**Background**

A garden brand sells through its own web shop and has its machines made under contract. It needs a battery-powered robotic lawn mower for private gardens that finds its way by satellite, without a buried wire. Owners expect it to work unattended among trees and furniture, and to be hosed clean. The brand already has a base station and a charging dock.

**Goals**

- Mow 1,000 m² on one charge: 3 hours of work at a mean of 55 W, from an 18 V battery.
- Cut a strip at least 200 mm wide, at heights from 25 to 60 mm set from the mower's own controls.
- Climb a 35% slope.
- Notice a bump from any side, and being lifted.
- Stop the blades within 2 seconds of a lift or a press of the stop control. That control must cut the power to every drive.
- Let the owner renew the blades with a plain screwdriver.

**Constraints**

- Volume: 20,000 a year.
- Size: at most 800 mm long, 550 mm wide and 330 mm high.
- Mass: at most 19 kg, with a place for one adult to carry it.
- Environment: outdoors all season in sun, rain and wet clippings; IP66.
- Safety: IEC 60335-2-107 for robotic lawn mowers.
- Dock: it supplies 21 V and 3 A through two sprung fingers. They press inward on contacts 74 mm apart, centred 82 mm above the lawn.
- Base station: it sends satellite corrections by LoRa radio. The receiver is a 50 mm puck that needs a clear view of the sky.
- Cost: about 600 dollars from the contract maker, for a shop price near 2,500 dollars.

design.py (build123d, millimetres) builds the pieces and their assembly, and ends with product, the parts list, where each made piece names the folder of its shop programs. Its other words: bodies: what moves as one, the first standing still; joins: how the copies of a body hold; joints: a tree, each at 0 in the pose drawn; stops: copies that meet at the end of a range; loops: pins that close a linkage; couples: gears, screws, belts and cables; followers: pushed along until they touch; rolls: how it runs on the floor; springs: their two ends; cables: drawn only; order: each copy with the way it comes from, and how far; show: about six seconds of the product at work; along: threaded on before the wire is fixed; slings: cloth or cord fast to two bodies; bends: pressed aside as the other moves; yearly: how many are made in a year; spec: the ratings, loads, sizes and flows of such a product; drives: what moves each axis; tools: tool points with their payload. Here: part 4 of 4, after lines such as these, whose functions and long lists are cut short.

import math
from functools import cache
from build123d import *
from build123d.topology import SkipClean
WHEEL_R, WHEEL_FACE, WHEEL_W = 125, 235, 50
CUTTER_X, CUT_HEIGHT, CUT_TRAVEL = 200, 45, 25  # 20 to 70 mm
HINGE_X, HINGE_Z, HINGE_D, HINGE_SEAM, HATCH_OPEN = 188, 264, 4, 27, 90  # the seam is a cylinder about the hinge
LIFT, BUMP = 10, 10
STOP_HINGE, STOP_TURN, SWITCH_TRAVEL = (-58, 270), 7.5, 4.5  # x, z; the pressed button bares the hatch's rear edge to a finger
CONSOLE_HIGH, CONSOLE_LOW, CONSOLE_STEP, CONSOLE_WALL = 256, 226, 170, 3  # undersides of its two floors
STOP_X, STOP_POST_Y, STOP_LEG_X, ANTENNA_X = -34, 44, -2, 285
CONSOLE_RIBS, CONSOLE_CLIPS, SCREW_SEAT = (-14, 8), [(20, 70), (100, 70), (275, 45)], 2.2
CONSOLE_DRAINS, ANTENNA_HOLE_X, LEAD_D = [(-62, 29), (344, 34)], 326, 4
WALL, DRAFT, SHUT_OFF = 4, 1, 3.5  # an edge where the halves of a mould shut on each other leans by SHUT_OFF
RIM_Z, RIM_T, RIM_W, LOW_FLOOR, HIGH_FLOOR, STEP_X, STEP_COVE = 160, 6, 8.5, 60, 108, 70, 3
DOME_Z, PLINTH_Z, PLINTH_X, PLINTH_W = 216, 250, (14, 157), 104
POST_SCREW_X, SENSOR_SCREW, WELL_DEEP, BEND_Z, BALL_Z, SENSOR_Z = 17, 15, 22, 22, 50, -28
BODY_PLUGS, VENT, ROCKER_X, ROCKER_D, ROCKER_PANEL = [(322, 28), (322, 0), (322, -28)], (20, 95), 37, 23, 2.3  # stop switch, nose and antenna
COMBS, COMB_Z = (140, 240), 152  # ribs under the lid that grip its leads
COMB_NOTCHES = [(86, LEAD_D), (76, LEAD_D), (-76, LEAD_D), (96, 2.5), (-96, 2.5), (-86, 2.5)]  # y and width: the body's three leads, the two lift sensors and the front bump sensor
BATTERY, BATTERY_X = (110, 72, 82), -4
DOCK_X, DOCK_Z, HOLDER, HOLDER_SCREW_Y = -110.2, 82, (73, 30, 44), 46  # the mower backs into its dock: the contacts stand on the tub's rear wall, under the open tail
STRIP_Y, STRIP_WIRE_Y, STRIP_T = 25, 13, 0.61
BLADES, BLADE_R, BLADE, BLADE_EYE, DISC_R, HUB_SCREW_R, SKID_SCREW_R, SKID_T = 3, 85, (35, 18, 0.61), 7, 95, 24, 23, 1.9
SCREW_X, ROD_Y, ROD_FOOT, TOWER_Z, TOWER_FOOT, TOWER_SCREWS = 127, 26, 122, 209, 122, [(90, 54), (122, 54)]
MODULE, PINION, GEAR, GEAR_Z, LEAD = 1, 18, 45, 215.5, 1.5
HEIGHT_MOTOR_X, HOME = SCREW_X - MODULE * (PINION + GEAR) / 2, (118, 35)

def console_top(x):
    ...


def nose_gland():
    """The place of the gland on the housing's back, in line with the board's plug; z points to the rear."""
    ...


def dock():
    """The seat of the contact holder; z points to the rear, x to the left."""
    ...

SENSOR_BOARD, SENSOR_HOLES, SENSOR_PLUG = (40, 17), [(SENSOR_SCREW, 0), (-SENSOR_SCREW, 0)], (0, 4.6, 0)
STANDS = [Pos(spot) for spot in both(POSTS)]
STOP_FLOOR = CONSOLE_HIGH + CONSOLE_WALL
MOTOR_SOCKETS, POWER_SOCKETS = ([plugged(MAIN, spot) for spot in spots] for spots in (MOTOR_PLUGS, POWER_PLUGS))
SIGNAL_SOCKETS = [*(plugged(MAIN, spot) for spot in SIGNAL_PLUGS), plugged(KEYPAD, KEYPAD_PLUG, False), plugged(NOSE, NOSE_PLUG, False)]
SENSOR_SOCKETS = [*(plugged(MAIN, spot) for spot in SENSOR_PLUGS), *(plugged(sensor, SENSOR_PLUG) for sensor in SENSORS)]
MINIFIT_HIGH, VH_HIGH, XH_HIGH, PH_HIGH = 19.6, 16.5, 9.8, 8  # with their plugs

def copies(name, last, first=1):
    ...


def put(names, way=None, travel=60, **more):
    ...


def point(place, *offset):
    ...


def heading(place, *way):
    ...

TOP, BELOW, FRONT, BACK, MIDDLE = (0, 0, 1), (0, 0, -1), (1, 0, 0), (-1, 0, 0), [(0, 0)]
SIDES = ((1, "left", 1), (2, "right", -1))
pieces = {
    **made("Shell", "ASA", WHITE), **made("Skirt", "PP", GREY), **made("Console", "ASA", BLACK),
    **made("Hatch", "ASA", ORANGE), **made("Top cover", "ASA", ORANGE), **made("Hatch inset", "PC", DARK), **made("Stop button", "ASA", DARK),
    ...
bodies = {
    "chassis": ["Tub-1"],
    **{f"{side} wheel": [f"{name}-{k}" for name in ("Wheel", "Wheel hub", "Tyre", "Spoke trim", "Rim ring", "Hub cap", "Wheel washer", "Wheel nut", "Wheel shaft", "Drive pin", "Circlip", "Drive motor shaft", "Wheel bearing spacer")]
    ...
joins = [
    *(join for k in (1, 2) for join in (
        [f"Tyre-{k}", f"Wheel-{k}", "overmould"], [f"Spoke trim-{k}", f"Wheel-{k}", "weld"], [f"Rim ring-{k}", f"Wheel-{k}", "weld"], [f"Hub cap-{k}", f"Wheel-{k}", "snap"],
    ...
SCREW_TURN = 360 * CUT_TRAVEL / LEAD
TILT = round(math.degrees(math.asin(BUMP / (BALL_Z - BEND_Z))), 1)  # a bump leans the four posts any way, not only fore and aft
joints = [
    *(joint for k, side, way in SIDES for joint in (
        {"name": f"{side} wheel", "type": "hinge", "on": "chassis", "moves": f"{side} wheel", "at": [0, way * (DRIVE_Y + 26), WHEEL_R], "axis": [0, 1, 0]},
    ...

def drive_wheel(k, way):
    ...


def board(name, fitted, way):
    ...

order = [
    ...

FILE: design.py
    {"group": "disc", "steps": [put("Cutter disc-1"), put(copies("Blade insert", 3), BELOW, 15), put("Cutter hub-1", TOP, 15), put(copies("Disc screw", 3), BELOW, 15),
                                put(copies("Blade", 3), BELOW, 10), put(copies("Blade screw", 3), BELOW, 15)]},
    {"group": "skid", "steps": [put("Skid boss-1"), put(["Skid bearing inner ring-1", "Skid bearing outer ring-1"], BELOW, 15), put("Skid plate-1", BELOW, 10), put(copies("Skid screw", 3), BELOW, 15)]},
    put("@disc", BELOW, 35), put("@skid", BELOW, 20), put("Cutter washer-1", BELOW, 10), put("Cutter screw-1", BELOW, 20),
    *drive_wheel(1, 1), *drive_wheel(2, -1),
    board("Nose board-1", ["Camera-1", "Nose connector-2"], [FRONT, BACK]),
    {"group": "nose housing", "steps": [put("Nose housing-1"), put("Gland seal-2", BACK, 10), put("Cable gland-2", BACK, 20), put("Gland nut-2", FRONT, 45)]},
    {"group": "window", "steps": [put("Window-1"), put("@Nose board-1", BACK, 15), put(copies("Nose board screw", 2), BACK, 15), put("@nose housing", BACK, 30)]},
    {"group": "pod", "steps": [put("Pod-1"), put("Pod cap-1", TOP, 20), put(copies("Pod cap screw", 2), BELOW, 15), put("@window", path=[[-4, 0, 0], [0, 0, -90]])]},
    {"group": "hatch", "steps": [put("Hatch-1"), put("Hatch inset-1", TOP, 10), put(copies("Magnet", 7, 6), BELOW, 10)]},

    {"group": "console", "steps": [
        put("Console-1"), put([*copies("Magnet", 5, 4), "Antenna-1"], TOP, 15), put(copies("Bump magnet", 3), BELOW, 10), put(["Stop switch-1", "Stop switch plunger-1"], BELOW, 30), put("Stop switch nut-1", TOP, 25),
        put(copies("Return spring", 6, 5), TOP, 15), put("Stop button-1", TOP, 30), *(put(f"Hinge pin-{k + 2}", (0, way, 0), 50) for k, _, way in SIDES), put(copies("Stop washer", 2), BELOW, 10), put(copies("Stop screw", 2), BELOW, 15),
        put("@hatch", TOP, 30), *(put(f"Hinge pin-{k}", (0, way, 0), 50) for k, _, way in SIDES), put("Top cover-1", TOP, 40), put(copies("Console screw", 12, 9), BELOW, 15)]},
    {"group": "body", "steps": [put("Shell-1"), put(copies("Post socket", 4), BELOW, 20), put(copies("Socket keeper", 4), BELOW, 20), put(copies("Keeper screw", 8), BELOW, 15),
                                put("@console", BELOW, 210), put(copies("Console screw", 8), BELOW, 15),
                                put("@pod", BELOW, 140), put(copies("Pod screw", 2), BELOW, 15), put("Skirt-1", BELOW, 200), put(copies("Skirt screw", 12), BELOW, 20)]},
    put("@body", TOP, 230),
]

# Rails: the battery gives 18 V (15 to 21 V) through its own fuse, the board's 15 A fuse and the main switch; the controller keeps the sum under 13 A. A step-down converter,
#   fed through diodes from there or from the dock, makes 5 V (2 A), and two regulators 3.3 V (0.4 A each) for the controller and the radios. The motor rail, 18 V, comes through a 16 A relay.
# Charging: the dock feeds 21 V, 3 A, through a 5 A fuse, a shunt, a switch and a diode; a 2-core cable brings the pack's thermistor to the controller, which works that switch.
# Wheel and cutter motors: three BTN8982 half bridges each (4 A and 8 A at peak), Hall encoders on timer inputs; one 8-core cable each, 1 mm2 on the phases.
# Height motor: a DRV8871 bridge, limited to 0.9 A, encoder on a timer input; one 6-core cable. No motor has a brake: the bridges brake by shorting the windings.
# Three bump sensors, two lift sensors and the height sensor: Hall boards on 3.3 V and analogue inputs, a 3-core cable each. Keys and display: I2C and two key ladders, one 6-core cable.
# Camera and lamps, and the satellite receiver: 5 V through a resetting fuse and a serial port each, through a sealed socket each in the lid. The receiver's corrections come
#   by LoRa, and the lawn's map by Wi-Fi or Bluetooth; both radios lie on the main board.
# Stop button: its closed contact, through the third socket, feeds the relay's coil, so that pressing it takes the battery from all drives. 235 ohms beside the contact keep the
#   bridges awake to brake, and fill their capacitors before it shuts; the controller reads the line and the rail, and holds the relay open until the keys release it.
# Plugs: only the three motors, and the six Hall boards, share a kind of plug, each with one pin-out; every other lead fits its own socket alone.
# The leads have loops enough to lift the body by 200 mm, and the lid by 120 mm, before a plug is pulled.
def cable(d, *way):
    """way: points on the body last named, with a heading where it is bound; a plug is its socket's place and its height."""
    body, through = "chassis", []
    for spot in way:
        if isinstance(spot, str):
            body = spot
        else:
            through.append([body, point(spot[0], 0, 0, spot[1]), heading(spot[0], 0, 0, -1 if through else 1)] if len(spot) == 2 else [body, spot[:3], *spot[3:]])
    for before, this, after in zip([through[0], *through], through, [*through[1:], through[-1]]):
        this[2:] = this[2:] or [[round(v, 3) for v in (Vector(*after[1]) - Vector(*before[1])).normalized()]]
    return {"d": d, "finish": "black rubber", "through": through}


def combed(y):
    """Forward through one notch of each comb."""
    return [(x, y, COMB_Z, FRONT) for x in COMBS]


INNER_ENDS = [(x, y, RIM_Z + WALL - 19, TOP) for x, y in BODY_PLUGS]
OUTER_ENDS = [(x + 29, y, RIM_Z + WALL + 21, FRONT) for x, y in BODY_PLUGS]
CLIPPED = [(x, y, console_top(x) - CONSOLE_WALL - 3, BACK) for x, y in CONSOLE_CLIPS]
PACK_X, GLAND_END = BATTERY_X - BATTERY[0] / 2, (*point(dock(), 0, 0, 22), BACK)
cables = [
    cable(5, (POWER_SOCKETS[0], MINIFIT_HIGH), (-80, 1, 201), (-96, 23, 190), (-93, 24, 158), (-80, 10, 141), (PACK_X, 0, 137, (0.95, -0.15, -0.25))),
    cable(2.5, (SENSOR_SOCKETS[7], PH_HIGH), (-82, -32, 182), (-93, -21, 171), (-82, -10, 143), (PACK_X, -6, 137, FRONT)),
    cable(5, (POWER_SOCKETS[1], MINIFIT_HIGH), (-58, 11, 201), (-44, -9, 207), (-41, -39, 196), (-24, -68, 194), (11, -64, 196), (27, -14, 191), (ROCKER_X, 0, PLINTH_Z - 25, TOP)),
    cable(5, (POWER_SOCKETS[2], VH_HIGH), (-81, -54, 203), (-96, -30, 190), (-92, -24, 142), (-76, -9, 103), (*point(dock(), 0, 0, -8), BACK), GLAND_END),
    *(cable(2, GLAND_END, (*point(dock(), way * STRIP_WIRE_Y / 2, 0, 32), (-0.72, way * 0.69, 0)), (*point(dock(), way * STRIP_WIRE_Y, 0, HOLDER[2]), BACK)) for *_, way in SIDES),  # the dock's two cores part behind the gland
    *(cable(6, (MOTOR_SOCKETS[k - 1], MINIFIT_HIGH), (-26, way * 91, 206), (-43, way * 119, 193), (-43, way * 119, 153), (-43, way * 81, 130), (-21, way * 52, WHEEL_R, (0.8, -way * 0.6, 0))) for k, _, way in SIDES),
    cable(6, (MOTOR_SOCKETS[2], MINIFIT_HIGH), (46, 22, 208), (57, 57, 194), (75, 75, 153), (104, 75, 140), (135, 54, 154), "cup", (175, 49, 173), (192, 42, 173), (201, 29, 165), (CUTTER_X, 14, 149, (0, -0.5, -0.85))),
    cable(3.5, (SIGNAL_SOCKETS[0], XH_HIGH), (57, -42, 187), (71, -27, 175), (64, -21, 130), (73, -10, 116), (87, -1, 119), (HEIGHT_MOTOR_X, 0, TOWER_Z - 74, TOP)),
    cable(3.5, (SIGNAL_SOCKETS[1], PH_HIGH), (35, 64, 190), (3, 83, 194), (-10, 52, 196), (20, 29, 193), (49, 13, 200), (SIGNAL_SOCKETS[4], PH_HIGH)),
    cable(LEAD_D, (SENSOR_SOCKETS[6], XH_HIGH), (47, 100, 189), (54, 122, 176), (63, 115, 143), (104, 92, 137), *combed(COMB_NOTCHES[0][0]), (264, 75, 149), (289, 56, 133), (311, 38, 125), INNER_ENDS[0]),
    cable(LEAD_D, (SIGNAL_SOCKETS[2], XH_HIGH), (35, -86, 191), (58, -96, 184), (71, -86, 150), (104, -78, 142), *combed(COMB_NOTCHES[2][0]), (270, -58, 147), (296, -29, 125), (314, -9, 125), INNER_ENDS[1]),
    cable(LEAD_D, (SIGNAL_SOCKETS[3], XH_HIGH), (37, 77, 188), (59, 79, 183), (73, 83, 147), (105, 83, 144), *combed(COMB_NOTCHES[1][0]), (272, 49, 145), (297, 16, 120), (317, -14, 121), INNER_ENDS[2]),
    cable(LEAD_D, OUTER_ENDS[0], (379, 28, 163), (389, 33, 116), (404, 69, 127), (386, 60, 175), (330, 50, 206), "body", CLIPPED[2], (225, 57, 216), (171, 68, 222), (135, 70, 243), CLIPPED[1], CLIPPED[0],
          (-13, 63, 248), (-30, 38, 246), (STOP_X, 8, 245, (0, -1, 0))),
    cable(LEAD_D, OUTER_ENDS[1], (401, 8, 177), (375, 12, 127), (388, 2, 104), (410, -12, 117), "body", (402, -12, 155), (*point(nose_gland(), 0, 0, 22), FRONT), (SIGNAL_SOCKETS[5], XH_HIGH)),
    cable(LEAD_D, OUTER_ENDS[2], (380, -28, 163), (387, -35, 114), (405, -71, 130), (391, -49, 179), "body", (364, -18, 202), (340, -3, 214), (ANTENNA_HOLE_X, 0, 227.5, (-0.6, 0, 0.8)), (ANTENNA_X + 25, 0, 236, BACK)),
    cable(2.5, (SENSOR_SOCKETS[0], XH_HIGH), (-63, 73, 185), (-88, 53, 188), (-68, 31, 185), (-45, 55, 179), (-27, 53, 174), (-16, 40, 178), (SENSOR_SOCKETS[8], XH_HIGH)),
    cable(2.5, (SENSOR_SOCKETS[1], XH_HIGH), (-57, -82, 186), (-53, -59, 186), (-30, -54, 182), (4, -65, 183), (16, -46, 176), (-5, -34, 175), (SENSOR_SOCKETS[9], XH_HIGH)),
    *(cable(2.5, (SENSOR_SOCKETS[k + 1], XH_HIGH), (51, way * 78, 183), (60, way * 94, 173), (65, way * 108, 138), (100, way * 102, 133), *combed(way * COMB_NOTCHES[3][0]),
            (258, way * 94, 138), (279.6, way * 88, 114.6, FRONT), (SENSOR_SOCKETS[k + 9], XH_HIGH)) for k, _, way in SIDES),
    cable(2.5, (SENSOR_SOCKETS[4], XH_HIGH), (51, 30, 202), (70, 34, 223), (95, 39, 229), (HOME[0] - 4, HOME[1] + SENSOR_PLUG[1], 229, FRONT)),
    cable(2.5, (SENSOR_SOCKETS[5], XH_HIGH), (49, -98, 184), (58, -111, 168), (71, -99, 140), (104, -88, 138), *combed(COMB_NOTCHES[5][0]), (263, -70, 148), (277, -37, 132), (280, -12, 126), (SENSOR_SOCKETS[13], XH_HIGH)),
]

product = {
    "name": "Robotic lawn mower",
    "yearly": 20000,
    "pieces": pieces,
    "bodies": bodies,
    "joins": joins,
    "joints": joints,
    "stops": [
        {"joint": "cutting height", "at": -CUT_TRAVEL, "between": ["Cutter cup-1", "Tub-1"]}, {"joint": "cutting height", "at": CUT_TRAVEL, "between": ["Cutter cup-1", "Height tower-1"]},
        {"joint": "body lift", "at": 0, "between": ["Post plunger-3", "Lid-1"]}, {"joint": "body lift", "at": LIFT, "between": ["Post plunger-3", "Post cap-3"]},
        *({"joint": "post 3", "at": at, "between": ["Console-1", "Buffer-1"]} for at in (-TILT, TILT)),
        {"joint": "hatch", "at": 0, "between": ["Hatch-1", "Console-1"]}, {"joint": "hatch", "at": HATCH_OPEN, "between": ["Hatch-1", "Console-1"]},
        {"joint": "stop button", "at": 0, "between": ["Stop washer-1", "Console-1"]}, {"joint": "stop button", "at": STOP_TURN, "between": ["Stop button-1", "Console-1"]}],
    "loops": [{"between": [f"post {k}", "body"], "type": "ball", "at": point(STANDS[k - 1], 0, 0, BALL_Z), "axis": [0, 1, 0]} for k in (1, 2, 4)],
    "bends": [[copy, "Console-1"] for copy in copies("Buffer", 2)],
    "followers": [{"joint": "stop switch", "between": ["Stop switch plunger-1", "Stop button-1"], "toward": -1}],
    "couples": [
        {"follows": "height motor", "drive": "lead screw", "ratio": -GEAR / PINION, "between": ["Height pinion-1", "Height gear-1"]},
        {"follows": "cutting height", "drive": "lead screw", "ratio": -LEAD / 360, "between": ["Height nut-1", "Lead screw-1"]}],
    "drives": [
        *({"joint": f"{side} wheel", "by": [f"Drive motor-{k}", f"Drive motor shaft-{k}"], "rated": 5, "peak": 8, "speed": 276} for k, side, _ in SIDES),
        {"joint": "cutter", "by": ["Cutter motor-1", "Cutter motor shaft-1"], "rated": 0.25, "peak": 0.4, "speed": 16800},
        {"joint": "lead screw", "by": ["Height motor-1", "Height motor shaft-1"], "rated": 0.45, "peak": 0.9, "speed": 528}],
    "tools": [{"on": "Blade-1", "at": [CUTTER_X + BLADE_R + BLADE[0] - BLADE_EYE, 0, CUT_HEIGHT], "payload_kg": 0}],
    "rolls": {"along": FRONT, "wheels": [*([f"{side} wheel", f"Tyre-{k}"] for k, side, _ in SIDES), *([f"{side} caster", f"Caster tyre-{k}"] for k, side, _ in SIDES)]},
    "springs": [
        *({"copy": f"Return spring-{k}", "from": ["plungers", point(at, 0, 0, 3 - WELL_DEEP)], "to": ["chassis", point(at, 0, 0, 0)]} for k, at in enumerate(STANDS, 1)),
        *({"copy": f"Bending spring-{k}", "from": ["plungers", point(at, 0, 0, 9)], "to": [f"post {k}", point(at, 0, 0, 35)]} for k, at in enumerate(STANDS, 1)),
        *({"copy": f"Return spring-{k + 4}", "from": ["body", [STOP_X, way * STOP_POST_Y, STOP_FLOOR]], "to": ["stop button", [STOP_X, way * STOP_POST_Y, STOP_FLOOR + WELL_DEEP - 3]]} for k, _, way in SIDES)],
    "slings": [["Bellows-1", "chassis", "cup"], *([f"Post boot-{k}", "chassis", f"post {k}"] for k in (1, 2, 3, 4))],  # rubber folds that seal and carry nothing
    "cables": cables,
    "order": order,
    "show": [
        {"move": {"hatch": HATCH_OPEN}, "seconds": 0.8}, {"move": {"hatch": 0}, "seconds": 0.6},
        {"move": {"left swivel": 180, "right swivel": -180, "lead screw": 0.8 * SCREW_TURN}, "seconds": 1},
        {"move": {"roll": 600, "cutter": -2880}, "seconds": 2.2, "steady": True},
        {"move": {"post 3": -TILT, "cutter": -3240}, "seconds": 0.3},
        {"move": {"roll": 400, "post 3": 0, "left swivel": 0, "right swivel": 0, "cutter": -4320}, "seconds": 1},
        {"move": {"stop button": STOP_TURN, "lead screw": 0}, "seconds": 0.6}],
    "spec": {"size": [697, 486, 292], "grams": 17000, "volts": 18, "watts": 55, "run_hours": 3, "ip": 66, "use": "outdoor"},
}
